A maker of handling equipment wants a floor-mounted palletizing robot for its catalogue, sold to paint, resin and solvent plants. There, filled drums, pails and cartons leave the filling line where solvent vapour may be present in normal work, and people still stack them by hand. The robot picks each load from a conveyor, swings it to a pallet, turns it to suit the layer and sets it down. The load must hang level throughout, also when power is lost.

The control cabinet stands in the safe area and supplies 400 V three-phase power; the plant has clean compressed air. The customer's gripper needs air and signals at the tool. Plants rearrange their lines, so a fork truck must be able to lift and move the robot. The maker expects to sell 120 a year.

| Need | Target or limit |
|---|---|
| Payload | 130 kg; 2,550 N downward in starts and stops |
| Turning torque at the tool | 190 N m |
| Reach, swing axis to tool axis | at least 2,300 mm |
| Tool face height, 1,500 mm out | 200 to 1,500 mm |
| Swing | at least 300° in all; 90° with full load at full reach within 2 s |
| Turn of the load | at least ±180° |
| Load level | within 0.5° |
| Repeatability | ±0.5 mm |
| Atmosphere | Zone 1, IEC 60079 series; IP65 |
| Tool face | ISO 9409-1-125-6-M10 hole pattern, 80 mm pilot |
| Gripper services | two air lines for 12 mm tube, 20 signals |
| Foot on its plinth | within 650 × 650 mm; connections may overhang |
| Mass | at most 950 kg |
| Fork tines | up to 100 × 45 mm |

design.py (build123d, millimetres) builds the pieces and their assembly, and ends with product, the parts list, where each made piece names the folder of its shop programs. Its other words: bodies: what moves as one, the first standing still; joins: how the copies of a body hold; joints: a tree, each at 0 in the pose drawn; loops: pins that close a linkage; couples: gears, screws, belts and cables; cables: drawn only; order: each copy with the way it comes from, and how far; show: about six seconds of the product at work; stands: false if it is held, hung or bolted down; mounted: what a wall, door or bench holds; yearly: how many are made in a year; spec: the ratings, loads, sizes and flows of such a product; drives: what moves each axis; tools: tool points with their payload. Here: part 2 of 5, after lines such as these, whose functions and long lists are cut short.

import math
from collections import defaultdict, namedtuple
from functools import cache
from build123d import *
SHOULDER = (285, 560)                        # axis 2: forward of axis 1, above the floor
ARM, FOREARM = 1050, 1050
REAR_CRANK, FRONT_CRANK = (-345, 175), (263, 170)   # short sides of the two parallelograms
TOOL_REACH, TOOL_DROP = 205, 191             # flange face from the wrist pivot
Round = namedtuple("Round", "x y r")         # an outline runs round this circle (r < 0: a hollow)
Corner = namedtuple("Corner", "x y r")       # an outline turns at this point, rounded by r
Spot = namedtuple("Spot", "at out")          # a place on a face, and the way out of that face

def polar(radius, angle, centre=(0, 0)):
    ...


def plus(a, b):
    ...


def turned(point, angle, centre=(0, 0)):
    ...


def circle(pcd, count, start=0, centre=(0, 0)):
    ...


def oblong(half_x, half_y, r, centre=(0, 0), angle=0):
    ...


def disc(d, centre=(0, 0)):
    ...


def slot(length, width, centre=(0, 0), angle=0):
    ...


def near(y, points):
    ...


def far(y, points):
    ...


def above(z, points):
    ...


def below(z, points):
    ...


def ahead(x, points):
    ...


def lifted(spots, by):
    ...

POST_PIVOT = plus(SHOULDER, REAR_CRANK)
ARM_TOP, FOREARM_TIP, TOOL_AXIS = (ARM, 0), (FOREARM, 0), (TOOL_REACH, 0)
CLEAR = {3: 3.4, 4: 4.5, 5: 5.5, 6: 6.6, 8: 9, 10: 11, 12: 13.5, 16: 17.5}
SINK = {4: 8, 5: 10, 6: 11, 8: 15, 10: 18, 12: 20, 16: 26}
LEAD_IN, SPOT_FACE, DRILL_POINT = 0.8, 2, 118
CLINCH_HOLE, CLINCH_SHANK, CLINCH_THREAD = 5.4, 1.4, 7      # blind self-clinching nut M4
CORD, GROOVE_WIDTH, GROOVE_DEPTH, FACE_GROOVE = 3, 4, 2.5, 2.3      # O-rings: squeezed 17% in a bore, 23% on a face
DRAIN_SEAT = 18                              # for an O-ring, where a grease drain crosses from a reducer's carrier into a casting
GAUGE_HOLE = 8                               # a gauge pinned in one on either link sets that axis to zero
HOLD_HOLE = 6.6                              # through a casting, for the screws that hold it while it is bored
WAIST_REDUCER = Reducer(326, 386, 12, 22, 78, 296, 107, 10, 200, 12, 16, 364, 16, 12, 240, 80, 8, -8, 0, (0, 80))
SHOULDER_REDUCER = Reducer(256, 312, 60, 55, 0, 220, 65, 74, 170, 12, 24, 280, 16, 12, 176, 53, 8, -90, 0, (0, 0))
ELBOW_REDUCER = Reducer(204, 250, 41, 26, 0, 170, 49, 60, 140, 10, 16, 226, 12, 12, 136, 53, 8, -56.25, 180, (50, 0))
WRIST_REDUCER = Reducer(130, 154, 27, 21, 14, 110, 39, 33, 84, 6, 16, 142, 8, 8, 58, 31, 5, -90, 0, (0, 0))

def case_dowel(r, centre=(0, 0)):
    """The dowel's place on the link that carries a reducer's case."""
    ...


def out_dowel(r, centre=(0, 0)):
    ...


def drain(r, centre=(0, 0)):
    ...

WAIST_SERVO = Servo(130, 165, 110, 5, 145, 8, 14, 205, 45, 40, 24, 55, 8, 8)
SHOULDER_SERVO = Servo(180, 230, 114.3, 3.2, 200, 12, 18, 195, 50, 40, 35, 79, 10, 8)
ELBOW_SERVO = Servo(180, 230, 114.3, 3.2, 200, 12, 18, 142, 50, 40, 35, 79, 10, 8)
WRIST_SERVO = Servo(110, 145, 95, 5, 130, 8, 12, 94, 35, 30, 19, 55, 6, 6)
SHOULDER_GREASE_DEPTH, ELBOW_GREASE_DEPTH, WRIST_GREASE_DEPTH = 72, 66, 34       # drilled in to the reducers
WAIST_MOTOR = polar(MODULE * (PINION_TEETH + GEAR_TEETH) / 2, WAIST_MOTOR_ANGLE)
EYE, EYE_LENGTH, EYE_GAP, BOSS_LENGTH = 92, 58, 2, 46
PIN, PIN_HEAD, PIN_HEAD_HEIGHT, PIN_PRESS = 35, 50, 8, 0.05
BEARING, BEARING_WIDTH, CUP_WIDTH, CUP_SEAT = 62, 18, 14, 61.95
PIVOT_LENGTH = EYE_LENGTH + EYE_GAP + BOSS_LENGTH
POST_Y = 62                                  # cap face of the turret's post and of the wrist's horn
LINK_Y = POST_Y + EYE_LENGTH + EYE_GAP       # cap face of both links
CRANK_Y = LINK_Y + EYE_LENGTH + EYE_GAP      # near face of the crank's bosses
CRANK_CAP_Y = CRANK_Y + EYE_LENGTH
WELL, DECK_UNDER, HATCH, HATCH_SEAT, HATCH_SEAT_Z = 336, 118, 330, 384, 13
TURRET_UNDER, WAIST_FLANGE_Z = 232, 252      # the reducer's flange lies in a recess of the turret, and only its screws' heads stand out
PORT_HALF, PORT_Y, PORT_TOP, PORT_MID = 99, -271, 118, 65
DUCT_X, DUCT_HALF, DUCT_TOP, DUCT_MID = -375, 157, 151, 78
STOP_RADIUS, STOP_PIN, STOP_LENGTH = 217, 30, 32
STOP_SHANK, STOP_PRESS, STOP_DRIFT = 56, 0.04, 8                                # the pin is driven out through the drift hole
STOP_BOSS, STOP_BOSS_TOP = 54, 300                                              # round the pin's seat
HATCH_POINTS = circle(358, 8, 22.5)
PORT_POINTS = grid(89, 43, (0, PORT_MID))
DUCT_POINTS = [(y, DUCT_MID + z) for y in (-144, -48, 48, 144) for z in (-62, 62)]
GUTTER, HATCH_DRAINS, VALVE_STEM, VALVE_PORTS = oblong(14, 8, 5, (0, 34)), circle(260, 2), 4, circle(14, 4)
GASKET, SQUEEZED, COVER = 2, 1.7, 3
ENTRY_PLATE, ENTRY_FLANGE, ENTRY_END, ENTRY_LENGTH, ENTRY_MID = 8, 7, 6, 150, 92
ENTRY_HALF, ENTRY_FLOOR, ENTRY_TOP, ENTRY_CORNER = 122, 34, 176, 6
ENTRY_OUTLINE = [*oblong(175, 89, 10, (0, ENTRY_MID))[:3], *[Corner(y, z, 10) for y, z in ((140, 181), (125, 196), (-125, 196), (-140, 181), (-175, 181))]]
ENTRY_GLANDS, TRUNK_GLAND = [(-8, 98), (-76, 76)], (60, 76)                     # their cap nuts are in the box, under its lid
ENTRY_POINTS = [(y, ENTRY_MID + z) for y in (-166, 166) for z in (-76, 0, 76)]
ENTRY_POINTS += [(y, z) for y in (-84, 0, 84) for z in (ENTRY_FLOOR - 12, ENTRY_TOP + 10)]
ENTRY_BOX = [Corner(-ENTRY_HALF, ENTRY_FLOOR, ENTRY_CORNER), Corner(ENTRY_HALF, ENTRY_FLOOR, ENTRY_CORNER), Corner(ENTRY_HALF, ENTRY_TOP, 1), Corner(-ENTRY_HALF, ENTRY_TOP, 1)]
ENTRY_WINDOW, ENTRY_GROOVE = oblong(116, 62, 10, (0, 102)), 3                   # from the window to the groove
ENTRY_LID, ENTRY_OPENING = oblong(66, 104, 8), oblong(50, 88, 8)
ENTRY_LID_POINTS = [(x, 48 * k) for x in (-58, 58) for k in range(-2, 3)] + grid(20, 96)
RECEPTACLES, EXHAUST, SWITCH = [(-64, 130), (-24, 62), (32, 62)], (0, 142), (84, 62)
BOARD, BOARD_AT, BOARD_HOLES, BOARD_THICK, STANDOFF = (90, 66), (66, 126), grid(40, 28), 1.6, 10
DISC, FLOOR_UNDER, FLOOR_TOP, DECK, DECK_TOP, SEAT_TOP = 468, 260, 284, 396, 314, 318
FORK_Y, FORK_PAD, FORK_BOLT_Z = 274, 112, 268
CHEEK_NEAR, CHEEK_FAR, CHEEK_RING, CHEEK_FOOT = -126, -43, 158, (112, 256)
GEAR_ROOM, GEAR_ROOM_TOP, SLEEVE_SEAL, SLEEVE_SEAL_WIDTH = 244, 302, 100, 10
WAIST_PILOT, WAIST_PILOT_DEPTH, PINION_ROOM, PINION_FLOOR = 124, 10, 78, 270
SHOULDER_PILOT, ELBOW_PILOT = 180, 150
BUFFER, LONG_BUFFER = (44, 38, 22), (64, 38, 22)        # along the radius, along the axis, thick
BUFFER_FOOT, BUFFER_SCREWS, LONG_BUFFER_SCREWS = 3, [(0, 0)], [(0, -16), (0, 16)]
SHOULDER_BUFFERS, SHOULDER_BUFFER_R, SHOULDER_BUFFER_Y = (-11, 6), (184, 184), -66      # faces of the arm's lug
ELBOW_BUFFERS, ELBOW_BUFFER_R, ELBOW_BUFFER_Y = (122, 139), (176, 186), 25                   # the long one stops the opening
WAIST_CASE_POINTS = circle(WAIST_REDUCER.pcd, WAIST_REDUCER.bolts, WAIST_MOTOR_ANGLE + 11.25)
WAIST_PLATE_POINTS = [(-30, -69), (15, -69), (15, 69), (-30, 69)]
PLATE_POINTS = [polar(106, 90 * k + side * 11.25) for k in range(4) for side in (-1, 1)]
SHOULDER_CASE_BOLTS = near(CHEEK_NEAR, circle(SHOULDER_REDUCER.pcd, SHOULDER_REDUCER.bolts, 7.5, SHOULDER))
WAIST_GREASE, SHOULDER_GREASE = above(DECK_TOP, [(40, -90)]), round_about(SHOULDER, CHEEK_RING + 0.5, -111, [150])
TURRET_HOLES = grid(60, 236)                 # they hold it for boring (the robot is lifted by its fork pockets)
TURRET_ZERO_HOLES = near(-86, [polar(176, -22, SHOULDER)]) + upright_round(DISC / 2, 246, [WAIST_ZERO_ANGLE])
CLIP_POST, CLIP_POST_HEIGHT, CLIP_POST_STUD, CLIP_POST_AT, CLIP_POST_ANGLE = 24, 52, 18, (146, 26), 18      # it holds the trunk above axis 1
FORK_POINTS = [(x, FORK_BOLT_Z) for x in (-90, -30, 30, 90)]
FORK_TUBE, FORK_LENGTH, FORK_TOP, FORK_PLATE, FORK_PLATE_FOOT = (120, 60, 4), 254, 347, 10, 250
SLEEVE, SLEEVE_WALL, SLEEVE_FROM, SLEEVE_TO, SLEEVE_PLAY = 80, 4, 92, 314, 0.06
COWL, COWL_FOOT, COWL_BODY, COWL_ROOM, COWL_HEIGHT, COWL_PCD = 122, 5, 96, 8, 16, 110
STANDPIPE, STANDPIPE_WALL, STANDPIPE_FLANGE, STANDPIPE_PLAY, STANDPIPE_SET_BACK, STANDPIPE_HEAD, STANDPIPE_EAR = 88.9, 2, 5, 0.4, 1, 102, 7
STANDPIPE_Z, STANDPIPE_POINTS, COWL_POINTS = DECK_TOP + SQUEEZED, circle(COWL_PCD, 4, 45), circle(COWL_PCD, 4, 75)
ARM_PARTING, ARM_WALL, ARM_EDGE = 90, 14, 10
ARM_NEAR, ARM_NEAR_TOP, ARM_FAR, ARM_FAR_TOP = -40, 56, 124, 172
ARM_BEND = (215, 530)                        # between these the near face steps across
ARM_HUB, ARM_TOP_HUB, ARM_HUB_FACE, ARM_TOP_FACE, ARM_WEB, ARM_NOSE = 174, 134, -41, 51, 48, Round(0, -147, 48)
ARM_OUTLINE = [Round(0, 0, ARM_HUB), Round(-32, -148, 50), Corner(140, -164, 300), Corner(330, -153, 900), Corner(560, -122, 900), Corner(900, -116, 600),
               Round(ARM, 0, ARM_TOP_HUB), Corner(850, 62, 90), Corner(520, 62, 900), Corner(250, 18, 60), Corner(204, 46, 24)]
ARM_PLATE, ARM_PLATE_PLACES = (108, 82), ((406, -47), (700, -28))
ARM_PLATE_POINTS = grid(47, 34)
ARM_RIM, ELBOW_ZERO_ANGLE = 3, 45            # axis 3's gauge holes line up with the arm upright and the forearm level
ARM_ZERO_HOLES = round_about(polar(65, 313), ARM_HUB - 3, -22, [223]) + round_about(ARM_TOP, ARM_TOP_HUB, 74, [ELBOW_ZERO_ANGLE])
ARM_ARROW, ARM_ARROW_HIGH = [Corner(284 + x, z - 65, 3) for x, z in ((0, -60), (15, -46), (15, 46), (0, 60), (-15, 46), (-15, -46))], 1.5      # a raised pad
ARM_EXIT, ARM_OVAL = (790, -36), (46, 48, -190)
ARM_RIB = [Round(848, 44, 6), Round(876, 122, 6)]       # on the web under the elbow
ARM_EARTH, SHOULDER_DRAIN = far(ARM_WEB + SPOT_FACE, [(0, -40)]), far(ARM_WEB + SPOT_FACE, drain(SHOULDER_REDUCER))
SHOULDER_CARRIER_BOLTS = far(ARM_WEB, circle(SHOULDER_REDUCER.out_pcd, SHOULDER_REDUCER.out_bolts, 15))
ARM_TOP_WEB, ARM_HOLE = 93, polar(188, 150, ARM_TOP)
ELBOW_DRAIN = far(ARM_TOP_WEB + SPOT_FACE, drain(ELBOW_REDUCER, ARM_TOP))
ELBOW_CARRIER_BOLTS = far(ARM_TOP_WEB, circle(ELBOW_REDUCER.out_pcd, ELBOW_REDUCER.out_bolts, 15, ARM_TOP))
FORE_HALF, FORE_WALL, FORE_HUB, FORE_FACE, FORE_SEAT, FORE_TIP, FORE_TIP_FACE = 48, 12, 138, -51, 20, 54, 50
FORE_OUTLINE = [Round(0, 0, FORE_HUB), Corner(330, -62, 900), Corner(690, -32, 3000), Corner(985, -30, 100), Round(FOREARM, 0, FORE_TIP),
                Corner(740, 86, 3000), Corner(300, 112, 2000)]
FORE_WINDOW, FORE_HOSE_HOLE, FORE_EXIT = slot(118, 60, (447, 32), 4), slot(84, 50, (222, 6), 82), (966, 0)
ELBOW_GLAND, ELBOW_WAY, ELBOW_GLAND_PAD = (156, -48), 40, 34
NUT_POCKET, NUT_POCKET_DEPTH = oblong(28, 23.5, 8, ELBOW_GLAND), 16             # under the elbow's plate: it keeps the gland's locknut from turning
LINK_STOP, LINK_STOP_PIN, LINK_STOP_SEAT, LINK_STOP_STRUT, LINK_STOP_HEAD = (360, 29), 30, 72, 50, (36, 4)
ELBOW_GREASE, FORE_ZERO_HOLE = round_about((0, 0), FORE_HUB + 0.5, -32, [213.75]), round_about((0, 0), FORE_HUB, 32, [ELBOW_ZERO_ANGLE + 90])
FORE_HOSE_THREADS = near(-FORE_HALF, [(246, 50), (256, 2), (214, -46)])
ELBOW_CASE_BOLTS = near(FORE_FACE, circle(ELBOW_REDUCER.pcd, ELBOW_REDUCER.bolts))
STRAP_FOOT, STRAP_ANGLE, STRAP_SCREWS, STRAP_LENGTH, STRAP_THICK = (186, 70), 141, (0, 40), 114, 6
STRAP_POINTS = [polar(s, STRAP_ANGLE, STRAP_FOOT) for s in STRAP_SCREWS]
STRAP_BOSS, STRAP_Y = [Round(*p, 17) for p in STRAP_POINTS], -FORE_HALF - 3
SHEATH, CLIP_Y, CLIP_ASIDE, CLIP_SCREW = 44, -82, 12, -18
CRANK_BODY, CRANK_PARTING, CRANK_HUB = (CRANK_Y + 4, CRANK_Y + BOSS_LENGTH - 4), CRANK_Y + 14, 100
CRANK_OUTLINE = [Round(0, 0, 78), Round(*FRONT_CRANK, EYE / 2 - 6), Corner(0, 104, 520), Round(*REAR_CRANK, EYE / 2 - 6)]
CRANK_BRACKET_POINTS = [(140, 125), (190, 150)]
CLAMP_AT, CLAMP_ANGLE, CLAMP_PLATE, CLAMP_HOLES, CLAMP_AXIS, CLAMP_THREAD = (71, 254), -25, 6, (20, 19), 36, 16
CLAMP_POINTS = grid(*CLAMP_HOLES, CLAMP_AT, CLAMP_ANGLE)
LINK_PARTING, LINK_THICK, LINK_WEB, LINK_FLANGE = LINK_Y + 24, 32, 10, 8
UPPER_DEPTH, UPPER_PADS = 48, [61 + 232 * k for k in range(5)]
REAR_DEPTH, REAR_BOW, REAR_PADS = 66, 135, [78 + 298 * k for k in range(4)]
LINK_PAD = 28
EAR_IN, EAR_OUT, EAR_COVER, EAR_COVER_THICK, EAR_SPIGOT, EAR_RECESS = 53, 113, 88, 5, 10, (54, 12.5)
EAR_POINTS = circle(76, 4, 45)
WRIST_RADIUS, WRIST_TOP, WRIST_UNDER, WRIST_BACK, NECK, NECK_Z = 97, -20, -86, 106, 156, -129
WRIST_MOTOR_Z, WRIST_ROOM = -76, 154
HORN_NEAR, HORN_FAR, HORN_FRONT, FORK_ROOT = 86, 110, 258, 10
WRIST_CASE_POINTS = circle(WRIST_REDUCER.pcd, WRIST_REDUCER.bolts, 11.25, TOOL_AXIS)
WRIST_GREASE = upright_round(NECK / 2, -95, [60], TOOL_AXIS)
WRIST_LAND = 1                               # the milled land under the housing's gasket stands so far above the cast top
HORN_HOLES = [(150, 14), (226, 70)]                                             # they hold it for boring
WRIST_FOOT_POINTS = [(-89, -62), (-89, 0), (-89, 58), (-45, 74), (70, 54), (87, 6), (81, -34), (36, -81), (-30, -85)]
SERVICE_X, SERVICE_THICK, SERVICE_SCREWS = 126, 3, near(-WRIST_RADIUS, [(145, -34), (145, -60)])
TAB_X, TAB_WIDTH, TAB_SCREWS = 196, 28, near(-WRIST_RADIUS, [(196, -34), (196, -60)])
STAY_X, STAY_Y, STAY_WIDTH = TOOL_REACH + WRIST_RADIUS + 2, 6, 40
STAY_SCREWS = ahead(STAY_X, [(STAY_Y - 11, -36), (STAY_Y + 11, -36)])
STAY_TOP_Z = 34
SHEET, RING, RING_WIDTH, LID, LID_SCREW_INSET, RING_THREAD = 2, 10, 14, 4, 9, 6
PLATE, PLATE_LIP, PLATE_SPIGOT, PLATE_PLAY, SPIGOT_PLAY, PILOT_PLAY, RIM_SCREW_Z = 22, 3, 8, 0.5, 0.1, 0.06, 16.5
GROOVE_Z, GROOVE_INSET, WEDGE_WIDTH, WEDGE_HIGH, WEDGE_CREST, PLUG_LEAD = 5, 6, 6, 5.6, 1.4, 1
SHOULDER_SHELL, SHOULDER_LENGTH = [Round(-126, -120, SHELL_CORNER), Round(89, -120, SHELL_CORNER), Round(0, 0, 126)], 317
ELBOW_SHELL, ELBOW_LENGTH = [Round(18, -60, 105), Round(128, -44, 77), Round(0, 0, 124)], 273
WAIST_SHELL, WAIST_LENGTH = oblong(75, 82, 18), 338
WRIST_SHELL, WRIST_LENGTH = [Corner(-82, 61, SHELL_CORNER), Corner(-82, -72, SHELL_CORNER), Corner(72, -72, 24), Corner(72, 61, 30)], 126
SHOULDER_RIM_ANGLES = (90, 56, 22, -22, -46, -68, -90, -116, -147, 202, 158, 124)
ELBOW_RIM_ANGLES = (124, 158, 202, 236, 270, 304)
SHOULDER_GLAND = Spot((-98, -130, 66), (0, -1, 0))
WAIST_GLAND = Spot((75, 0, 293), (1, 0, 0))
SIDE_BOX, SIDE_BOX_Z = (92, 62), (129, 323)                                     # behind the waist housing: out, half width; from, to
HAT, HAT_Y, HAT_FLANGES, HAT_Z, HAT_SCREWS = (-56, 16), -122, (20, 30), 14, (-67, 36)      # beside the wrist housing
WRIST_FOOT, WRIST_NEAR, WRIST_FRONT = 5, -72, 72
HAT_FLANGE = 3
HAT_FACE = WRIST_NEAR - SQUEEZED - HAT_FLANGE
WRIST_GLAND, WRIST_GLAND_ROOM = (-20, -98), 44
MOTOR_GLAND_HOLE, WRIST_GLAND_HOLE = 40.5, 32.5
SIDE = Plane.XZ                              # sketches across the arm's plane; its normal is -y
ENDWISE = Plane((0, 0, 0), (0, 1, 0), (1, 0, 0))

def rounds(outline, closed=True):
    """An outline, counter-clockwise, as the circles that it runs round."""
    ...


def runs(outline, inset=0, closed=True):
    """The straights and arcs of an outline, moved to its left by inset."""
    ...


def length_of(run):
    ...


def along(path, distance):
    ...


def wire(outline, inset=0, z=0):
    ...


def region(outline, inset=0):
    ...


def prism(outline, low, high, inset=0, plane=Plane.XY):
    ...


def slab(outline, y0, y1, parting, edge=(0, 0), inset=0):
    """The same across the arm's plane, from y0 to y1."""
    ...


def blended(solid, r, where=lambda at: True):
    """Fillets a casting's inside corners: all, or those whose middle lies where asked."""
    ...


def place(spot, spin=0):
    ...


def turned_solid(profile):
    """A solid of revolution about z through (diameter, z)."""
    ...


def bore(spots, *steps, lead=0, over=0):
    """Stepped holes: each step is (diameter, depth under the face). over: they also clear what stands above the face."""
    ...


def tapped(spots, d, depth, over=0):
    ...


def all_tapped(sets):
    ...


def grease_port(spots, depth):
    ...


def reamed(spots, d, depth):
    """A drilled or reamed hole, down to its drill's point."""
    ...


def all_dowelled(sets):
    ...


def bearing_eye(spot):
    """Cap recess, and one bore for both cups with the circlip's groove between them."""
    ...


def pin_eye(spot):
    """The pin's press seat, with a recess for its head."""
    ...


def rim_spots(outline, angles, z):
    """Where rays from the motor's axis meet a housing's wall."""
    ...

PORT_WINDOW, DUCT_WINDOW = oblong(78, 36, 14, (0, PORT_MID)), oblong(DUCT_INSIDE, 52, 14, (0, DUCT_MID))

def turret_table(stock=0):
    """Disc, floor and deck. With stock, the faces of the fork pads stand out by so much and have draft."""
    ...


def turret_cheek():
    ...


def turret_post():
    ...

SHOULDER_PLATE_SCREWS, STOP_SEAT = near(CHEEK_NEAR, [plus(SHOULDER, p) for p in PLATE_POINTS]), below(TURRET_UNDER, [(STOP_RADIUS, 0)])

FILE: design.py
TURRET_TAPS = [(below(WAIST_FLANGE_Z, WAIST_CASE_POINTS), 12, 21), (SHOULDER_PLATE_SCREWS, 8, 14), (above(DECK_TOP, [CLIP_POST_AT]), 12, CLIP_POST_STUD + 3),
               (above(SEAT_TOP, [plus(WAIST_MOTOR, p) for p in WAIST_PLATE_POINTS]), 6, 13), (near(-FORK_Y, FORK_POINTS) + far(FORK_Y, FORK_POINTS), 12, 24),
               (above(DECK_TOP, STANDPIPE_POINTS), 4, 7)]
TURRET_DOWELS = [(below(WAIST_FLANGE_Z, case_dowel(WAIST_REDUCER)), WAIST_REDUCER.dowel, (0, 0)), (far(CHEEK_FAR, case_dowel(SHOULDER_REDUCER, SHOULDER)), SHOULDER_REDUCER.dowel, SHOULDER)]


def make_turret():
    r = SHOULDER_REDUCER
    with BuildPart() as part:
        add([turret_table(), turret_cheek(), turret_post()])
        # waist: reducer seat, gear room, seal seat and pinion pocket
        bore(below(TURRET_UNDER, [(0, 0)]), (WAIST_REDUCER.flange + 2, WAIST_FLANGE_Z - TURRET_UNDER), lead=LEAD_IN)
        bore(below(WAIST_FLANGE_Z, [(0, 0)]), (WAIST_REDUCER.body, WAIST_REDUCER.back + 1), (GEAR_ROOM, GEAR_ROOM_TOP - WAIST_FLANGE_Z),
             (SLEEVE_SEAL, GEAR_ROOM_TOP - WAIST_FLANGE_Z + SLEEVE_SEAL_WIDTH - 2), (SLEEVE + 4, 100), lead=LEAD_IN)
        bore(above(SEAT_TOP, [WAIST_MOTOR]), (WAIST_PILOT, WAIST_PILOT_DEPTH), (PINION_ROOM, SEAT_TOP - PINION_FLOOR), lead=LEAD_IN)
        # shoulder
        bore(far(CHEEK_FAR, [SHOULDER]), (r.body, r.back + 1), lead=LEAD_IN)
        bore(near(CHEEK_NEAR, [SHOULDER]), (SHOULDER_PILOT, 30), lead=LEAD_IN)
        bore(SHOULDER_CASE_BOLTS, (SINK[12], 13), (CLEAR[12], CHEEK_FAR - CHEEK_NEAR))
        reamed(STOP_SEAT, STOP_PIN, STOP_SHANK)
        bore(STOP_SEAT, (STOP_PIN, 2 * LEAD_IN), (STOP_DRIFT, STOP_BOSS_TOP - TURRET_UNDER), lead=LEAD_IN)
        bore(WAIST_GREASE, (10, DECK_TOP - GEAR_ROOM_TOP))
        grease_port(SHOULDER_GREASE, SHOULDER_GREASE_DEPTH)
        bearing_eye(near(POST_Y, [POST_PIVOT])[0])
        bore(above(FLOOR_TOP + 2, TURRET_HOLES), (HOLD_HOLE, 40))
        bore(TURRET_ZERO_HOLES, (GAUGE_HOLE, 12), over=1)
        all_dowelled(TURRET_DOWELS)
        all_tapped(TURRET_TAPS)
    return part.part


ARM_SLOPE = math.degrees(math.atan2(ARM_NEAR_TOP - ARM_NEAR, ARM_BEND[1] - ARM_BEND[0]))
ARM_PLAN = [Corner(-300, ARM_NEAR, 30), Corner(ARM_BEND[0], ARM_NEAR, 120), Corner(ARM_BEND[1], ARM_NEAR_TOP, 300), Corner(1300, ARM_NEAR_TOP, 30),
            Corner(1300, ARM_FAR_TOP, 30), Corner(470, ARM_FAR_TOP, 600), Corner(150, ARM_FAR, 600), Corner(-300, ARM_FAR, 30)]
ARM_PLATE_SPOTS = [Spot((ARM_PLATE_PLACES[0][0], ARM_NEAR + (ARM_PLATE_PLACES[0][0] - ARM_BEND[0]) * math.tan(math.radians(ARM_SLOPE)), ARM_PLATE_PLACES[0][1]),
                        (*polar(1, ARM_SLOPE - 90), 0)), near(ARM_NEAR_TOP, ARM_PLATE_PLACES[1:])[0]]
ARM_PLATE_PLANES = [Plane(s.at, Vector(0, 0, 1).cross(Vector(s.out)), s.out) for s in ARM_PLATE_SPOTS]
ARM_PLATE_SCREWS = [Spot(tuple(p.from_local_coords(q)), tuple(p.z_dir)) for p in ARM_PLATE_PLANES for q in ARM_PLATE_POINTS]
ARM_OPENING = oblong(38, 24, 14)


def sector(angles, inner, outer, centre=(0, 0), r=4):
    """inner: a radius at each of the two angles."""
    return [Corner(*polar(radius, angle, centre), r) for radius, angle in ((inner[0], angles[0]), (outer, angles[0]), (outer, angles[1]), (inner[1], angles[1]))]


def buffer_spots(angles, radii, y, centre=(0, 0)):
    """The two faces of a lug, where its buffers are screwed on."""
    return [Spot((polar(r, a, centre)[0], y, polar(r, a, centre)[1]), (polar(1, a + side)[0], 0, polar(1, a + side)[1])) for a, r, side in zip(angles, radii, (-90, 90))]


ARM_BUFFERS = buffer_spots(SHOULDER_BUFFERS, SHOULDER_BUFFER_R, SHOULDER_BUFFER_Y) + buffer_spots(ELBOW_BUFFERS, ELBOW_BUFFER_R, ELBOW_BUFFER_Y, ARM_TOP)
SHORT_PADS, LONG_PADS = [ARM_BUFFERS[k] for k in (0, 1, 3)], ARM_BUFFERS[2:3]
BUFFER_THREADS = [Spot(tuple((place(s) * Pos(p)).position), s.out) for spots, points in ((SHORT_PADS, BUFFER_SCREWS), (LONG_PADS, LONG_BUFFER_SCREWS)) for s in spots for p in points]
LUG_THREADS = (near(SHOULDER_BUFFER_Y - 19, [polar(180, a) for a in (-6.5, 1.5)]) + near(ELBOW_BUFFER_Y - 19, [polar(198, a, ARM_TOP) for a in (126.5, 134.5)]))
ARM_TAPS = [(BUFFER_THREADS, 6, 12), (ARM_EARTH, 6, 14), (LUG_THREADS, 5, 8)]

ARM_DOWELS = [(near(CHEEK_FAR + SHOULDER_REDUCER.face, out_dowel(SHOULDER_REDUCER)), SHOULDER_REDUCER.dowel, (0, 0)),
              (near(FORE_SEAT + ELBOW_REDUCER.face, out_dowel(ELBOW_REDUCER, ARM_TOP)), ELBOW_REDUCER.dowel, ARM_TOP)]
DRAIN_DEPTH = 26 + SPOT_FACE                 # through either web
ARM_DRAIN_SEATS = near(CHEEK_FAR + SHOULDER_REDUCER.face, drain(SHOULDER_REDUCER)) + near(FORE_SEAT + ELBOW_REDUCER.face, drain(ELBOW_REDUCER, ARM_TOP))


def arm_shape(inset, edge):
    """The lower arm's side outline, cut to its plan and rounded along both faces."""
    solid = (slab(ARM_OUTLINE, ARM_NEAR - 10, ARM_FAR_TOP + 10, ARM_PARTING, inset=inset) & prism(ARM_PLAN, -400, 400, inset)).solid()
    faces = [f for f in solid.faces() if abs(f.normal_at().Y) > 0.7]
    rims = [e for f in faces for e in f.edges() if sum(e.is_same(o) for g in faces for o in g.edges()) == 1]
    return solid.fillet(edge, rims)


@cache
def arm_body():
    with BuildPart() as part:
        add(arm_shape(0, ARM_EDGE))
        add(slab(ARM_ARROW, ARM_NEAR, 0, 0) & prism(ARM_PLAN, -400, 400, -ARM_ARROW_HIGH))
        add(slab(disc(2 * ARM_HUB - 14), ARM_HUB_FACE, ARM_NEAR + 12, ARM_PARTING))
        add(slab(disc(2 * ARM_TOP_HUB - 26, ARM_TOP), ARM_TOP_FACE, ARM_NEAR_TOP + 12, ARM_PARTING))
        add(slab(sector(SHOULDER_BUFFERS, (166, 166), 204), SHOULDER_BUFFER_Y - 19, ARM_NEAR + 12, ARM_PARTING, (3, 0), -2))
        web = [Corner(*polar(100, 95, ARM_TOP), 10), Corner(*polar(222, 116, ARM_TOP), 14), Corner(*polar(222, 143, ARM_TOP), 40), Corner(820, 48, 10), Corner(860, 20, 10)]
        add(slab(web, ARM_NEAR_TOP + 1, ARM_PARTING + 4, ARM_PARTING, (4, 3)))
        add(blended(part.part.solid(), 5, lambda at: at.X > ARM / 2 and at.Y > ARM_NEAR_TOP + 0.5), mode=Mode.REPLACE)
        add(slab(sector(ELBOW_BUFFERS, (146, 150), 212, ARM_TOP), ELBOW_BUFFER_Y - 19, ARM_NEAR_TOP + 8, ARM_PARTING, (3, 0), -2))
        add(slab(ARM_RIB, ARM_NEAR_TOP - 4, ARM_NEAR_TOP + 10, ARM_PARTING, (2, 0)))
    return part.part.solid()


def arm_mouth():
    """The hub is open below and to the far side, for the harness and the carrier's bolts."""
    x, z, r = ARM_NOSE
    mouth = [Corner(-300, -300, 0), Corner(x + 20, -300, 0), Corner(x + 20, z - r, 0), Round(x, z, -r), Corner(x - r, 300, 0), Corner(-300, 300, 0)]
    web = SIDE * turned_solid([(0, 0), (340, 0), (340, -ARM_RIM), (334, -ARM_WEB / 2), (252, -ARM_WEB - SPOT_FACE), (0, -ARM_WEB - SPOT_FACE)])
    return prism(mouth, -ARM_FAR - 30, -ARM_RIM, plane=SIDE) - web + prism(disc(244), -ARM_FAR - 30, -ARM_WEB - 20, plane=SIDE)


@cache
def arm_room():
    """The cored inside."""
    with BuildPart() as part:
        add(arm_shape(ARM_WALL, 6))
        with BuildSketch(Plane.XY.offset(-300)):
            Polygon((-300, ARM_WEB + SPOT_FACE), (176, ARM_WEB + SPOT_FACE), (200, -60), (ARM - ARM_TOP_HUB - 4, -60), (ARM - ARM_TOP_HUB - 4, 200), (-300, 200), align=None)
        extrude(amount=600, mode=Mode.INTERSECT)
        x, z, r = ARM_NOSE
        lip = [Corner(x - 90, z + 8, 0), Corner(x - 90, z - 90, 0), Corner(x + 10, z - 90, 0), Corner(x + 10, z - r + ARM_WALL, 0), Round(x, z, ARM_WALL - r), Corner(x - r + ARM_WALL, z + 8, 0)]
        add(prism(lip, -ARM_FAR - 30, 0, plane=SIDE), mode=Mode.SUBTRACT)
        add(arm_mouth())
        add([prism(ARM_OPENING, -30, 8, plane=plane) for plane in ARM_PLATE_PLANES])
        add(prism(slot(96, 60, ARM_EXIT), -ARM_FAR_TOP - 8, -ARM_FAR_TOP + 30, plane=SIDE))
        add(prism(slot(62, 34, ARM_OVAL[:2]), ARM_OVAL[2] - 14, ARM_OVAL[2] + 50))
    return part.part.solid()


def arm_top_pocket():
    return slab(disc(2 * (ARM_TOP_HUB - ARM_WALL), ARM_TOP), ARM_TOP_WEB + SPOT_FACE, ARM_FAR_TOP + 1, ARM_FAR_TOP + 1, (6, 0))


def arm_boss():
    return slab(disc(78, ARM_TOP), ARM_TOP_WEB - 6, CRANK_Y - EYE_GAP, ARM_PARTING, (0, 2))


def make_lower_arm():
    s, e = SHOULDER_REDUCER, ELBOW_REDUCER
    with BuildPart() as part:
        add(arm_body())
        add([arm_room(), arm_top_pocket()], mode=Mode.SUBTRACT)
        add(arm_boss())
        # labyrinth over the case flange, pilot for the carrier, and at the elbow a pilot and the seat of the crank's pin
        bore(near(ARM_HUB_FACE, [(0, 0)]), (s.flange + 4, CHEEK_FAR + s.thick + 3 - ARM_HUB_FACE), lead=LEAD_IN)
        bore(near(CHEEK_FAR + s.thick + 3, [(0, 0)]), (s.carrier, s.face - s.thick - 3), lead=LEAD_IN)
        bore(lifted(SHOULDER_CARRIER_BOLTS, 4), (SINK[16] + 2, 4), (CLEAR[16], 34))
        bore(near(ARM_TOP_FACE, [ARM_TOP]), (e.carrier, FORE_SEAT + e.face - ARM_TOP_FACE), (PIN_HEAD + 2, CRANK_CAP_Y - PIVOT_LENGTH + PIN_HEAD_HEIGHT - ARM_TOP_FACE),
             (PIN, CRANK_Y - ARM_TOP_FACE), lead=LEAD_IN)
        bore(lifted(ELBOW_CARRIER_BOLTS, 4), (SINK[12] + 2, 4), (CLEAR[12], 34))
        bore(near(ARM_NEAR_TOP, [ARM_HOLE]), (HOLD_HOLE, 40))                    # holds it for boring
        bore(ARM_PLATE_SCREWS, (4, 16), over=1)
        bore(ARM_ZERO_HOLES, (GAUGE_HOLE, 7), over=2)
        grease_port(SHOULDER_DRAIN + ELBOW_DRAIN, DRAIN_DEPTH)
        bore(ARM_DRAIN_SEATS, (DRAIN_SEAT, FACE_GROOVE))
        all_dowelled(ARM_DOWELS)
        add([place(s) * Solid.make_box(BUFFER[1] + 3, 90, 4, Plane((-BUFFER[1] / 2 - 1.5, -45, 0))) for s in ARM_BUFFERS], mode=Mode.SUBTRACT)
        all_tapped(ARM_TAPS)
    return part.part


ELBOW_SHUT, ELBOW_OPEN = -161, 15            # the forearm against the lower arm, where either lug lies flat, half a millimetre off its buffer
FORE_LUGS = [([Corner(*turned((r, -BUFFER[2] - 0.5 - off), ELBOW_BUFFERS[0] - ELBOW_OPEN), 4) for r, off in ((110, 0), (104, 40), (168, 38), (182, 0))], -8, 38),
             ([Corner(*turned((r, BUFFER[2] + 0.5 + off), ELBOW_BUFFERS[1] - ELBOW_SHUT), 5) for r, off in ((110, 0), (206, 0), (206, 14), (90, 88))], -4, 36),
             ([Corner(84, 104, 5), Corner(196, 100, 5), Corner(168, 142, 14), Corner(126, 158, 14)], -4, 30)]
FORE_HOLES = [(142, 134), (994, -6)]         # they hold it for boring
FORE_TAPS, FORE_DOWELS = [(near(FORE_FACE, PLATE_POINTS), 8, 17)], [(far(FORE_SEAT, case_dowel(ELBOW_REDUCER)), ELBOW_REDUCER.dowel, (0, 0))]


@cache
def forearm_body():
    with BuildPart() as part:
        add(slab(FORE_OUTLINE, -FORE_HALF, FORE_HALF, 0, (9, 9), -1))
        add([slab(outline, y0, y1, 0, (3, 3)) for outline, y0, y1 in FORE_LUGS])
        add(slab([Round(0, 0, 126), Round(*ELBOW_GLAND, ELBOW_GLAND_PAD)], FORE_FACE, -FORE_HALF + 10, 0))
        add(slab(STRAP_BOSS, STRAP_Y, -FORE_HALF + 6, 0, (1.5, 0)))
        add(slab(disc(72, FOREARM_TIP), -FORE_TIP_FACE, FORE_TIP_FACE, 0))
    return blended(part.part.solid(), 5, lambda at: abs(at.Y) < FORE_HALF - 1)


@cache
def forearm_room():
    """The cored inside with its windows."""
    inner = FORE_HALF - FORE_WALL
    with BuildPart() as part:
        add(slab(FORE_OUTLINE, -inner, inner, 0, (5, 5), FORE_WALL - 1))
        add([prism(disc(2 * FORE_HUB + 2), -60, 60, plane=SIDE), prism(oblong(100, 200, 5, (0, 0)), -60, 60, plane=SIDE),
             prism(oblong(80, 100, 5, (FOREARM + 36, 0)), -60, 60, plane=SIDE)], mode=Mode.SUBTRACT)
        strut = [(0, -inner), (LINK_STOP_STRUT + 6, -inner), (LINK_STOP_STRUT, 3 - inner), (LINK_STOP_STRUT, inner - 3), (LINK_STOP_STRUT + 6, inner), (0, inner)]
        add(place(far(0, [LINK_STOP])[0]) * turned_solid(strut), mode=Mode.SUBTRACT)
        add(prism(FORE_WINDOW, -FORE_HALF - 8, FORE_HALF + 8, plane=SIDE))
        add(prism(FORE_HOSE_HOLE, 0, FORE_HALF + 8, plane=SIDE))
        add(prism(slot(76, 46, FORE_EXIT), 10, 80))
    return part.part.solid()


def window_rims():
    """The windows' edges flare outward."""
    return [Solid.make_loft([SIDE * wire(FORE_WINDOW, grow, side * y) for grow, y in ((0.5, FORE_HALF - 5), (-5, FORE_HALF + 0.5))], ruled=True) for side in (-1, 1)]


def make_forearm():
    r = ELBOW_REDUCER
    with BuildPart() as part:
        add(forearm_body())
        add([forearm_room(), *window_rims()], mode=Mode.SUBTRACT)
        bore(far(FORE_HALF, [(0, 0)]), (r.flange + 4, FORE_HALF - FORE_SEAT), lead=LEAD_IN)
        bore(far(FORE_SEAT, [(0, 0)]), (r.body, r.back + 1), lead=LEAD_IN)
        bore(near(FORE_FACE, [(0, 0)]), (ELBOW_PILOT, 40), lead=LEAD_IN)
        bore(ELBOW_CASE_BOLTS, (SINK[10], 11), (CLEAR[10], FORE_SEAT - FORE_FACE))
        all_tapped(FORE_TAPS)
        bore(near(FORE_FACE, [ELBOW_GLAND]), (ELBOW_WAY, 24))
        grease_port(ELBOW_GREASE, ELBOW_GREASE_DEPTH)
        bore(near(-FORE_TIP_FACE, [FOREARM_TIP]), (PIN, 2 * FORE_TIP_FACE), lead=LEAD_IN)
        bore(far(FORE_HALF, [LINK_STOP]), (LINK_STOP_PIN, LINK_STOP_SEAT), lead=LEAD_IN)
        bore(near(STRAP_Y, STRAP_POINTS), (6, FORE_WALL - FORE_HALF - STRAP_Y))
        bore(FORE_HOSE_THREADS, (4, FORE_WALL))
        bore(FORE_ZERO_HOLE, (GAUGE_HOLE, 6), over=1)
        all_dowelled(FORE_DOWELS)
        bore(near(-FORE_HALF, FORE_HOLES), (HOLD_HOLE, 2 * FORE_HALF), over=1)
    return part.part


CRANK_POCKET = [Corner(-52, 36, 14), Corner(-20, 94, 14), Corner(-268, 146, 6)]


@cache
def crank_body():
    with BuildPart() as part:
        add(slab(CRANK_OUTLINE, *CRANK_BODY, CRANK_PARTING, (5, 5)))
        add(slab(CRANK_POCKET, CRANK_PARTING + 4, CRANK_BODY[1] + 1, CRANK_BODY[1] + 1, (3, 0)), mode=Mode.SUBTRACT)
        add([slab(disc(EYE, p), CRANK_Y, CRANK_Y + BOSS_LENGTH, CRANK_PARTING, (2, 2)) for p in (FRONT_CRANK, REAR_CRANK)])
        add(slab(disc(CRANK_HUB), CRANK_Y, CRANK_CAP_Y, CRANK_PARTING, (2, 2)))
    return blended(part.part.solid(), 3)


CRANK_HOLES = [(-150, 104), (62, 58)]        # they hold it for boring
CRANK_TAPS = [(far(CRANK_BODY[1], CRANK_BRACKET_POINTS), 8, 16)]


def make_crank():
    with BuildPart() as part:
        add(crank_body())
        bearing_eye(far(CRANK_CAP_Y, [(0, 0)])[0])
        for spot in far(CRANK_Y + BOSS_LENGTH, [FRONT_CRANK, REAR_CRANK]):
            pin_eye(spot)
        all_tapped(CRANK_TAPS)
        bore(far(CRANK_BODY[1], CRANK_HOLES), (HOLD_HOLE, 40))
    return part.part


def bowed(u, v, bow):
    """A point of a link that bows by so much at its middle: u along the chord, v off the centre line."""
    if not bow:
        return u, v
    radius = (ARM ** 2 / 4 + bow ** 2) / (2 * bow)
    return polar(radius + v, math.degrees(math.acos((u - ARM / 2) / radius)), (ARM / 2, bow - radius))


def link_band(u0, u1, half, bow, r):
    """The outline of a stretch of a link."""
    ends = [Round(*bowed(u, v * (half - r), bow), r) for u, v in ((u0 + r, 1), (u0 + r, -1), (u1 - r, -1), (u1 - r, 1))]
    if not bow:
        return ends
    radius = (ARM ** 2 / 4 + bow ** 2) / (2 * bow)
    centre = (ARM / 2, bow - radius)
    return [*ends[:2], Round(*centre, half - radius), *ends[2:], Round(*centre, radius + half)]


def link_holes(pads, bow):
    """In the web next to each eye: they hold the link for boring."""
    return [bowed(u, 0, bow) for u in (pads[0] + 32, pads[-1] - 32)]


@cache
def link_body(depth, bow, pads, bearing_at):
    y0, y1 = LINK_PARTING - LINK_THICK / 2, LINK_PARTING + LINK_THICK / 2
    with BuildPart() as part:
        add(slab(link_band(0, ARM, depth / 2, bow, 8), y0, y1, LINK_PARTING, (3, 3)))
        for a, b in zip(pads, pads[1:]):
            pocket = link_band(a + 20, b - 20, depth / 2 - LINK_FLANGE, bow, 10)
            add([slab(pocket, y0 - 1, LINK_PARTING - LINK_WEB / 2, y0 - 1, (0, 3)), slab(pocket, LINK_PARTING + LINK_WEB / 2, y1 + 1, y1 + 1, (3, 0))], mode=Mode.SUBTRACT)
        add([slab(disc(LINK_PAD, bowed(u, 0, bow)), y0 - 2, y1 + 2, LINK_PARTING, (1, 1)) for u in pads])
        add(slab(disc(EYE, (bearing_at, 0)), LINK_Y, LINK_Y + EYE_LENGTH, LINK_PARTING, (2, 2)))
        add(slab(disc(EYE, (ARM - bearing_at, 0)), LINK_Y, LINK_Y + BOSS_LENGTH, LINK_PARTING, (2, 2)))
    return blended(part.part.solid(), 5, lambda at: min(math.hypot(x - at.X, at.Z) for x in (0, ARM)) < EYE / 2 + 0.5)


UPPER_LINK, REAR_LINK = (UPPER_DEPTH, 0, tuple(UPPER_PADS), 0), (REAR_DEPTH, REAR_BOW, tuple(REAR_PADS), ARM)


def link(depth, bow, pads, bearing_at):
    with BuildPart() as part:
        add(link_body(depth, bow, pads, bearing_at))
        bearing_eye(near(LINK_Y, [(bearing_at, 0)])[0])
        pin_eye(far(LINK_Y + BOSS_LENGTH, [(ARM - bearing_at, 0)])[0])
        bore(near(LINK_Y, link_holes(pads, bow)), (HOLD_HOLE, BOSS_LENGTH))
    return part.part


def make_upper_link():
    return link(*UPPER_LINK)


def make_rear_link():
    return link(*REAR_LINK)


WRIST_PLAN = [Corner(WRIST_BACK, -WRIST_RADIUS, 8), Round(*TOOL_AXIS, WRIST_RADIUS), Corner(WRIST_BACK, WRIST_RADIUS, 8)]
WRIST_ARM = [Round(0, 0, EYE / 2 - 4), Corner(150, WRIST_UNDER + 2, 6), Corner(150, WRIST_TOP - 2, 6), Corner(WRIST_BACK - 4, WRIST_TOP - 2, 30)]
HORN_OUTLINE = [Round(0, 0, EYE / 2 - 4), Corner(150, WRIST_UNDER + 2, 60), Corner(HORN_FRONT - 14, WRIST_UNDER + 4, 20), Corner(HORN_FRONT, 100, 200),
                Round(*FRONT_CRANK, 36), Corner(90, 6, 40)]
HORN_POCKET = [Corner(106, -2, 8), Corner(HORN_FRONT - 20, -2, 8), Corner(HORN_FRONT - 12, 134, 6), Corner(HORN_FRONT - 24, 134, 6)]
WRIST_FOOT_OUTLINE = [Corner(-97, 1 - WRIST_RADIUS, 8), Round(0, 0, WRIST_RADIUS - 1), Round(45, 74, 10), Corner(-97, 84, 8)]


def wrist_land(stock=0):
    return prism(WRIST_FOOT_OUTLINE, WRIST_TOP - 2 * WRIST_LAND, WRIST_TOP + stock).moved(Location(TOOL_AXIS))


@cache
def wrist_body():
    with BuildPart() as part:
        add(prism(WRIST_PLAN, WRIST_UNDER - 4, WRIST_TOP - WRIST_LAND))
        add(prism(oblong(12, STAY_WIDTH / 2, 3, (STAY_X - 12, STAY_Y)), -52, WRIST_TOP - WRIST_LAND))
        add(slab(oblong(150, 80, 6, (TOOL_REACH, WRIST_UNDER + 79)), -120, 120, 0), mode=Mode.INTERSECT)
        add(prism(disc(NECK, TOOL_AXIS), NECK_Z, WRIST_UNDER + 6))
        add([slab(WRIST_ARM, -WRIST_RADIUS, -EAR_IN - 1, 0, (0, 3)), slab(WRIST_ARM, EAR_IN + 1, HORN_NEAR + 4, 0, (3, 0), 1)])
        add(slab(HORN_OUTLINE, HORN_NEAR, HORN_FAR, 0, (3, 3)))
        add(slab(HORN_POCKET, HORN_NEAR - 1, HORN_NEAR + 12, HORN_NEAR - 1, (0, 3)), mode=Mode.SUBTRACT)
        add([slab(disc(EYE + 2), -EAR_OUT, -EAR_IN, 0, (0, 2)), slab(disc(EYE + 2), EAR_IN, EAR_OUT, 0, (2, 0))])
        add(slab(disc(EYE + 1, FRONT_CRANK), POST_Y, POST_Y + EYE_LENGTH, 0, (2, 2)))
        add(wrist_land())
        add(blended(part.part.solid(), 3, lambda at: abs(math.dist((at.X, at.Y), TOOL_AXIS) - NECK / 2) < 0.5 and at.Z < WRIST_UNDER + 6), mode=Mode.REPLACE)
        add(blended(part.part.solid(), 2, lambda at: math.dist((at.X, at.Z), FRONT_CRANK) < EYE / 2 + 3), mode=Mode.REPLACE)
        add(blended(part.part.solid(), 3, lambda at: math.hypot(at.X, at.Z) < EYE / 2 + 3 and abs(at.Y + WRIST_RADIUS) < 0.1), mode=Mode.REPLACE)
        add(slab(WRIST_ARM, -EAR_IN - 3, EAR_IN + 3, 0, inset=4) - prism(oblong(WRIST_BACK, EAR_IN + 1, FORK_ROOT), NECK_Z, -NECK_Z))
    return part.part.solid()


def wrist_room():
    """The motor's well, with a raised seat."""
    return prism(disc(WRIST_ROOM, TOOL_AXIS), WRIST_MOTOR_Z - 2, WRIST_TOP + 4) - prism(disc(WRIST_ROOM - 8, TOOL_AXIS), WRIST_MOTOR_Z - 3, WRIST_MOTOR_Z)


WRIST_MOTOR_POINTS = circle(WRIST_SERVO.pcd, 4, 45, TOOL_AXIS)
WRIST_FOOT_SCREWS = above(WRIST_TOP, [plus(TOOL_AXIS, p) for p in WRIST_FOOT_POINTS])
WRIST_TAPS = [(below(NECK_Z, WRIST_CASE_POINTS), 6, 16), (above(WRIST_MOTOR_Z, WRIST_MOTOR_POINTS), 8, 16), (near(-EAR_OUT, EAR_POINTS) + far(EAR_OUT, EAR_POINTS), 5, 12),
              (WRIST_FOOT_SCREWS + STAY_SCREWS, 5, 12), (SERVICE_SCREWS + TAB_SCREWS, 6, 12)]
WRIST_DOWELS = [(below(NECK_Z, case_dowel(WRIST_REDUCER, TOOL_AXIS)), WRIST_REDUCER.dowel, TOOL_AXIS)]


def make_wrist():
    r = WRIST_REDUCER
    with BuildPart() as part:
        add(wrist_body())
        add(wrist_room(), mode=Mode.SUBTRACT)
        bore(below(NECK_Z, [TOOL_AXIS]), (r.body, r.back + 1), lead=LEAD_IN)
        bore(above(WRIST_MOTOR_Z, [TOOL_AXIS]), (WRIST_SERVO.spigot + 2 * GROOVE_WIDTH, FACE_GROOVE))      # for the motor's O-ring
        bore(above(WRIST_MOTOR_Z - FACE_GROOVE, [TOOL_AXIS]), (WRIST_SERVO.spigot, 40), lead=LEAD_IN)
        ears = near(-EAR_OUT, [(0, 0)]) + far(EAR_OUT, [(0, 0)])
        bore(ears, (CUP_SEAT, EAR_OUT - EAR_IN), lead=LEAD_IN)
        bearing_eye(near(POST_Y, [FRONT_CRANK])[0])
        grease_port(WRIST_GREASE, WRIST_GREASE_DEPTH)
        bore(near(HORN_NEAR, HORN_HOLES), (HOLD_HOLE, HORN_FAR - HORN_NEAR), over=1)
        all_tapped(WRIST_TAPS)
        all_dowelled(WRIST_DOWELS)
    return part.part


# ================================================================ motor housings
def plug(outline, z, way):
    """The part of a plate or lid that goes into its housing, from z on, with its lead-in and the groove for its seal."""
    level, inset = lambda depth: z + way * (depth - PLATE_LIP), SHEET + PLATE_PLAY
    add(prism(outline, *sorted((z, level(PLATE - PLUG_LEAD))), inset))
    add(Solid.make_loft([wire(outline, inset, level(PLATE - PLUG_LEAD)), wire(outline, inset + PLUG_LEAD, level(PLATE))], ruled=True))
    groove = sorted((level(GROOVE_Z), level(GROOVE_Z + WEDGE_WIDTH)))
    add(prism(outline, *groove) - prism(outline, *groove, GROOVE_INSET), mode=Mode.SUBTRACT)


def face_ring(servo):
    """The bore of the O-ring under a motor's flange."""
    return round(servo.spigot) + 6


def motor_plate(outline, servo, pilot, points, screw, rim):
    """It carries the motor and is the housing's seat. O-rings on its spigot and under the motor close the grease room."""
    with BuildPart() as part:
        add(prism(outline, 0, PLATE_LIP))
        plug(outline, PLATE_LIP, 1)
        add(prism(disc(pilot - SPIGOT_PLAY), -PLATE_SPIGOT, 0))
        chamfer(part.edges().group_by(Axis.Z)[0], LEAD_IN)
        add(tube(pilot - 2 * GROOVE_DEPTH, pilot, (-PLATE_SPIGOT - GROOVE_WIDTH) / 2, (-PLATE_SPIGOT + GROOVE_WIDTH) / 2), mode=Mode.SUBTRACT)
        add(tube(face_ring(servo) + CORD - GROOVE_WIDTH, face_ring(servo) + CORD + GROOVE_WIDTH, PLATE - FACE_GROOVE, PLATE), mode=Mode.SUBTRACT)
        bore(above(PLATE, [(0, 0)]), (servo.spigot, PLATE + PLATE_SPIGOT), lead=LEAD_IN)
        bore(above(PLATE, circle(servo.pcd, 4, 45)), (servo.bolt, PLATE + PLATE_SPIGOT))
        bore(above(PLATE, points), (SINK[screw], screw + 1), (CLEAR[screw], PLATE + PLATE_SPIGOT))
        tapped(lifted(rim, -SHEET), 5, 10, over=1)
    return part.part


SHOULDER_RIM = rim_spots(SHOULDER_SHELL, SHOULDER_RIM_ANGLES, RIM_SCREW_Z)
ELBOW_RIM = rim_spots(ELBOW_SHELL, ELBOW_RIM_ANGLES, RIM_SCREW_Z)
WAIST_RIM = rim_spots(WAIST_SHELL, (-35, 145, 270), RIM_SCREW_Z)                # a driver passes the standpipe
WAIST_LID_RIM = rim_spots(WAIST_SHELL, (35, 120, 226), WAIST_LENGTH + PLATE_LIP - RIM_SCREW_Z)
WRIST_LID_Z = WRIST_LENGTH + PLATE_LIP - RIM_SCREW_Z
WRIST_LID_RIM = rim_spots(WRIST_SHELL, (160, 205), WRIST_LID_Z)
HAT_LOW, HAT_TOP = near(WRIST_NEAR, [(x, z) for x in HAT_SCREWS for z in (24, 70)]), near(WRIST_NEAR, [(x, WRIST_LID_Z) for x in HAT_SCREWS])
STAY_TOP = ahead(WRIST_FRONT, [(STAY_Y, STAY_TOP_Z - WRIST_TOP)])

# Earth studs inside each steel housing and lid
HOUSING_EARTHS = {axis: [Spot(s.at, tuple(-o for o in s.out)) for s in lifted(rim_spots(shell, [angle], z), -SHEET)] for axis, shell, angle, z in (
    ("Waist", WAIST_SHELL, 250, 298), ("Shoulder", SHOULDER_SHELL, -62, 284), ("Elbow", ELBOW_SHELL, 22, 236), ("Wrist", WRIST_SHELL, 12, 97))}
LID_EARTHS = {"Shoulder": below(SHOULDER_LENGTH + SQUEEZED, [(-70, -80)]), "Elbow": below(ELBOW_LENGTH + SQUEEZED, [(60, -110)])}


def make_shoulder_plate():
    return motor_plate(SHOULDER_SHELL, SHOULDER_SERVO, SHOULDER_PILOT, PLATE_POINTS, 8, SHOULDER_RIM)


def make_elbow_plate():
    with BuildPart() as part:
        add(motor_plate(ELBOW_SHELL, ELBOW_SERVO, ELBOW_PILOT, PLATE_POINTS, 8, ELBOW_RIM))
        bore(above(PLATE, [ELBOW_GLAND]), (MOTOR_GLAND_HOLE, PLATE))
        add(prism(NUT_POCKET, 0, NUT_POCKET_DEPTH), mode=Mode.SUBTRACT)
    return part.part


def make_waist_plate():
    return motor_plate(WAIST_SHELL, WAIST_SERVO, WAIST_PILOT, WAIST_PLATE_POINTS, 6, WAIST_RIM)


def wall(outline, low, high):
    add(prism(outline, low, high))
    add(prism(outline, low, high, SHEET), mode=Mode.SUBTRACT)


def pierce(spots, d):
    bore(spots, (d, SHEET + 1), over=1)


def make_shoulder_housing():
    with BuildPart() as part:
        wall(SHOULDER_SHELL, PLATE_LIP, SHOULDER_LENGTH)
        pierce(SHOULDER_RIM, CLEAR[5])
        pierce([SHOULDER_GLAND], MOTOR_GLAND_HOLE)
    return part.part


def make_elbow_housing():
    with BuildPart() as part:
        wall(ELBOW_SHELL, PLATE_LIP, ELBOW_LENGTH)
        pierce(ELBOW_RIM, CLEAR[5])
    return part.part


WAIST_WINDOW, WRIST_WINDOW = oblong(53, 78, 10, (0, 234)), oblong(33, 26, 8, (sum(HAT) / 2, 76))


def make_waist_housing():
    with BuildPart() as part:
        wall(WAIST_SHELL, PLATE_LIP, WAIST_LENGTH)
        pierce(WAIST_RIM + WAIST_LID_RIM, CLEAR[5])
        pierce([WAIST_GLAND], MOTOR_GLAND_HOLE)
        add(prism(WAIST_WINDOW, -80, -60, plane=ENDWISE), mode=Mode.SUBTRACT)
    return part.part


def make_wrist_housing():
    with BuildPart() as part:
        wall(WRIST_SHELL, SQUEEZED + WRIST_FOOT, WRIST_LENGTH)
        pierce(WRIST_LID_RIM + HAT_TOP, CLEAR[4])
        pierce(HAT_LOW + STAY_TOP, CLINCH_HOLE)
        add(prism(WRIST_WINDOW, 60, 80, plane=SIDE), mode=Mode.SUBTRACT)
    return part.part


def lid_points(outline, count, first=0):
    path = runs(outline, LID_SCREW_INSET)
    return [along(path, first + k * sum(map(length_of, path)) / count)[0] for k in range(count)]


SHOULDER_LID = [Round(-124, -118, 12), Round(87, -118, 12), SHOULDER_SHELL[2]]
SHOULDER_LID_POINTS = [(-126 + 53.5 * k, -121) for k in range(5)] + [along(runs(SHOULDER_LID, LID_SCREW_INSET), 214 + 67.5 * k)[0] for k in range(1, 9)]
ELBOW_LID_POINTS = lid_points(ELBOW_SHELL, 12, 52)

# A flat piece: outline, thickness, windows, holes (diameter, points) and tapped holes (size, points).
Flat = namedtuple("Flat", "outline thick windows holes threads", defaults=((), (), ()))


def shrunk(outline, by):
    return [Round(c.x, c.y, c.r - by) for c in rounds(outline)]


def flat(f):
    with BuildPart() as part:
        with BuildSketch():
            add(region(f.outline))
            for window in f.windows:
                add(region(window), mode=Mode.SUBTRACT)
            for d, points in (*f.holes, *f.threads):
                with Locations(*points):
                    Circle(d / 2, mode=Mode.SUBTRACT)
        extrude(amount=f.thick)
    return part.part


SHOULDER_OPENING = [Round(-108, -104, 10), Round(74, -104, 10), Round(0, 0, 126 - SHEET - RING_WIDTH)]
ELBOW_OPENING = shrunk(ELBOW_SHELL, SHEET + RING_WIDTH)
SIDE_BOX_X = -75 - SIDE_BOX[0]
HAT_OUTLINE = [Corner(x, z, 2) for x, z in ((HAT[0] - HAT_FLANGES[0], HAT_Z), (HAT[1] + HAT_FLANGES[1], HAT_Z), (HAT[1] + HAT_FLANGES[1], WRIST_LENGTH), (HAT[0] - HAT_FLANGES[0], WRIST_LENGTH))]
HAT_END = oblong((HAT[1] - HAT[0]) / 2 - SHEET - 0.2, (HAT_FACE - HAT_Y) / 2 - 1.1, 2, (sum(HAT) / 2, (HAT_FACE + HAT_Y) / 2 + 1.1))
HAT_POINTS = [s.at[::2] for s in HAT_LOW + HAT_TOP]
FLATS = {
    "shoulder_ring": Flat(shrunk(SHOULDER_SHELL, SHEET + 0.2), RING, [SHOULDER_OPENING]),
    "shoulder_gasket": Flat(SHOULDER_SHELL, GASKET, [SHOULDER_OPENING], [(CLEAR[4], SHOULDER_LID_POINTS)]),
    "shoulder_lid": Flat(SHOULDER_SHELL, LID, holes=[(CLEAR[4], SHOULDER_LID_POINTS)]),
    "elbow_ring": Flat(shrunk(ELBOW_SHELL, SHEET + 0.2), RING, [ELBOW_OPENING]),
    "elbow_gasket": Flat(ELBOW_SHELL, GASKET, [ELBOW_OPENING], [(CLEAR[4], ELBOW_LID_POINTS)]),
    "elbow_lid": Flat(ELBOW_SHELL, LID, holes=[(CLEAR[4], ELBOW_LID_POINTS)]),
    "side_box_end": Flat(oblong(SIDE_BOX[0] / 2 - 1.1, SIDE_BOX[1] - SHEET - 0.2, 2, (SIDE_BOX_X + SIDE_BOX[0] / 2 + 1.1, 0)), SHEET),
    "wrist_foot": Flat(WRIST_FOOT_OUTLINE, WRIST_FOOT, [shrunk(WRIST_SHELL, SHEET + 1)], [(CLEAR[5], WRIST_FOOT_POINTS)]),
    "wrist_gasket": Flat(WRIST_FOOT_OUTLINE, GASKET, [disc(WRIST_ROOM)], [(CLEAR[5], WRIST_FOOT_POINTS)]),
    "wrist_box_floor": Flat(HAT_END, SHEET),
    "wrist_box_top": Flat(HAT_END, SHEET, holes=[(WRIST_GLAND_HOLE, [WRIST_GLAND])]),
    "wrist_box_flange": Flat(HAT_OUTLINE, HAT_FLANGE, [WRIST_WINDOW], [(CLEAR[4], HAT_POINTS)]),
    "wrist_box_gasket": Flat(HAT_OUTLINE, GASKET, [WRIST_WINDOW], [(CLEAR[4], HAT_POINTS)]),
    "wrist_tab": Flat(oblong(TAB_WIDTH / 2, 33, 2, (TAB_X, WRIST_TOP + HAT_Z - 33)), 3, holes=[(CLEAR[6], [s.at[::2] for s in TAB_SCREWS])]),
    "port_cover": Flat(oblong(PORT_HALF - 2, 51, 4, (0, PORT_MID)), COVER, holes=[(CLEAR[5], PORT_POINTS)]),
    "port_gasket": Flat(oblong(PORT_HALF - 2, 51, 4, (0, PORT_MID)), GASKET, [PORT_WINDOW], [(CLEAR[5], PORT_POINTS)]),
    "hatch": Flat(disc(HATCH_SEAT - 4), COVER, holes=[(CLEAR[6], HATCH_POINTS), (VALVE_STEM, [plus(at, p) for at in HATCH_DRAINS for p in [(0, 0), *VALVE_PORTS]])]),
    "hatch_gasket": Flat(disc(HATCH_SEAT - 4), GASKET, [disc(HATCH + 4)], [(CLEAR[6], HATCH_POINTS)]),
    "duct_gasket": Flat(oblong(DUCT_HALF - 3, 71, 6, (0, DUCT_MID)), GASKET, [DUCT_WINDOW], [(CLEAR[6], DUCT_POINTS)]),
    "entry_plate": Flat(ENTRY_OUTLINE, ENTRY_PLATE, (), [(CLEAR[6], DUCT_POINTS), (MOTOR_GLAND_HOLE, ENTRY_GLANDS), (50.5, [TRUNK_GLAND])], [(5, ENTRY_POINTS)]),
    "entry_top": Flat(oblong(ENTRY_LENGTH / 2, ENTRY_HALF, 1), RING, [ENTRY_OPENING]),
    "entry_gasket": Flat(ENTRY_LID, GASKET, [ENTRY_OPENING], [(CLEAR[4], ENTRY_LID_POINTS)]),
    "entry_lid": Flat(ENTRY_LID, LID, holes=[(CLEAR[4], ENTRY_LID_POINTS)]),
    "entry_flange": Flat(ENTRY_OUTLINE, ENTRY_FLANGE, [ENTRY_WINDOW], [(CLEAR[5], ENTRY_POINTS)]),
    "entry_end": Flat(ENTRY_BOX, ENTRY_END, holes=[(50.5, RECEPTACLES[:1]), (32.5, RECEPTACLES[1:2]), (25.5, RECEPTACLES[2:]), (16.5, [EXHAUST, SWITCH]),
                                                   (4.2, [plus(BOARD_AT, p) for p in BOARD_HOLES])]),
    "standpipe_gasket": Flat(disc(COWL), GASKET, [disc(STANDPIPE + STANDPIPE_PLAY)], [(CLEAR[4], STANDPIPE_POINTS)]),
    "standpipe_foot": Flat(disc(COWL), STANDPIPE_FLANGE, [disc(STANDPIPE + STANDPIPE_PLAY)], [(CLEAR[4], STANDPIPE_POINTS)]),
    "standpipe_head": Flat([c for p in COWL_POINTS for c in (Round(*p, STANDPIPE_EAR), *disc(STANDPIPE_HEAD))], STANDPIPE_FLANGE, [disc(STANDPIPE + STANDPIPE_PLAY)], threads=[(4, COWL_POINTS)]),
    "arm_plate": Flat(oblong(ARM_PLATE[0] / 2, ARM_PLATE[1] / 2, 3), SHEET, holes=[(CLEAR[4], ARM_PLATE_POINTS)]),
    "fork_plate": Flat(oblong(FORK_LENGTH / 2, (FORK_TOP - FORK_PLATE_FOOT) / 2, 4, (0, (FORK_TOP + FORK_PLATE_FOOT) / 2)), FORK_PLATE, holes=[(CLEAR[12], FORK_POINTS)]),
    "sheath_strap": Flat(oblong(STRAP_LENGTH / 2 + 11, 22, 5, (STRAP_LENGTH / 2, -6)), STRAP_THICK, holes=[(CLEAR[6], [(s, 0) for s in STRAP_SCREWS])], threads=[(6, [(STRAP_LENGTH, CLIP_SCREW)])]),
    "sheath_bracket": Flat([*[Round(*p, 16) for p in CRANK_BRACKET_POINTS], *[Round(*CLAMP_POINTS[k], 12) for k in (2, 3, 0)]], CLAMP_PLATE,
                           holes=[(CLEAR[8], CRANK_BRACKET_POINTS), (CLEAR[6], CLAMP_POINTS)]),
}


def make_shoulder_gasket():
    return flat(FLATS["shoulder_gasket"])


def make_shoulder_lid():
    return flat(FLATS["shoulder_lid"])


def make_elbow_gasket():
    return flat(FLATS["elbow_gasket"])


def make_elbow_lid():
    return flat(FLATS["elbow_lid"])


def make_side_box_end():
    return flat(FLATS["side_box_end"])


def make_wrist_foot():
    return flat(FLATS["wrist_foot"])


def make_wrist_gasket():
    return flat(FLATS["wrist_gasket"])


def make_wrist_box_floor():
    return flat(FLATS["wrist_box_floor"])


def make_wrist_box_top():
    return flat(FLATS["wrist_box_top"])


def make_wrist_box_flange():
    return flat(FLATS["wrist_box_flange"])


def make_wrist_box_gasket():
    return flat(FLATS["wrist_box_gasket"])


def make_wrist_tab():
    return flat(FLATS["wrist_tab"])


def make_port_cover():
    return flat(FLATS["port_cover"])


def make_port_gasket():
    return flat(FLATS["port_gasket"])


def make_hatch():
    return flat(FLATS["hatch"])


def make_hatch_gasket():
    return flat(FLATS["hatch_gasket"])


def make_duct_gasket():
    return flat(FLATS["duct_gasket"])


def make_entry_gasket():
    return flat(FLATS["entry_gasket"])
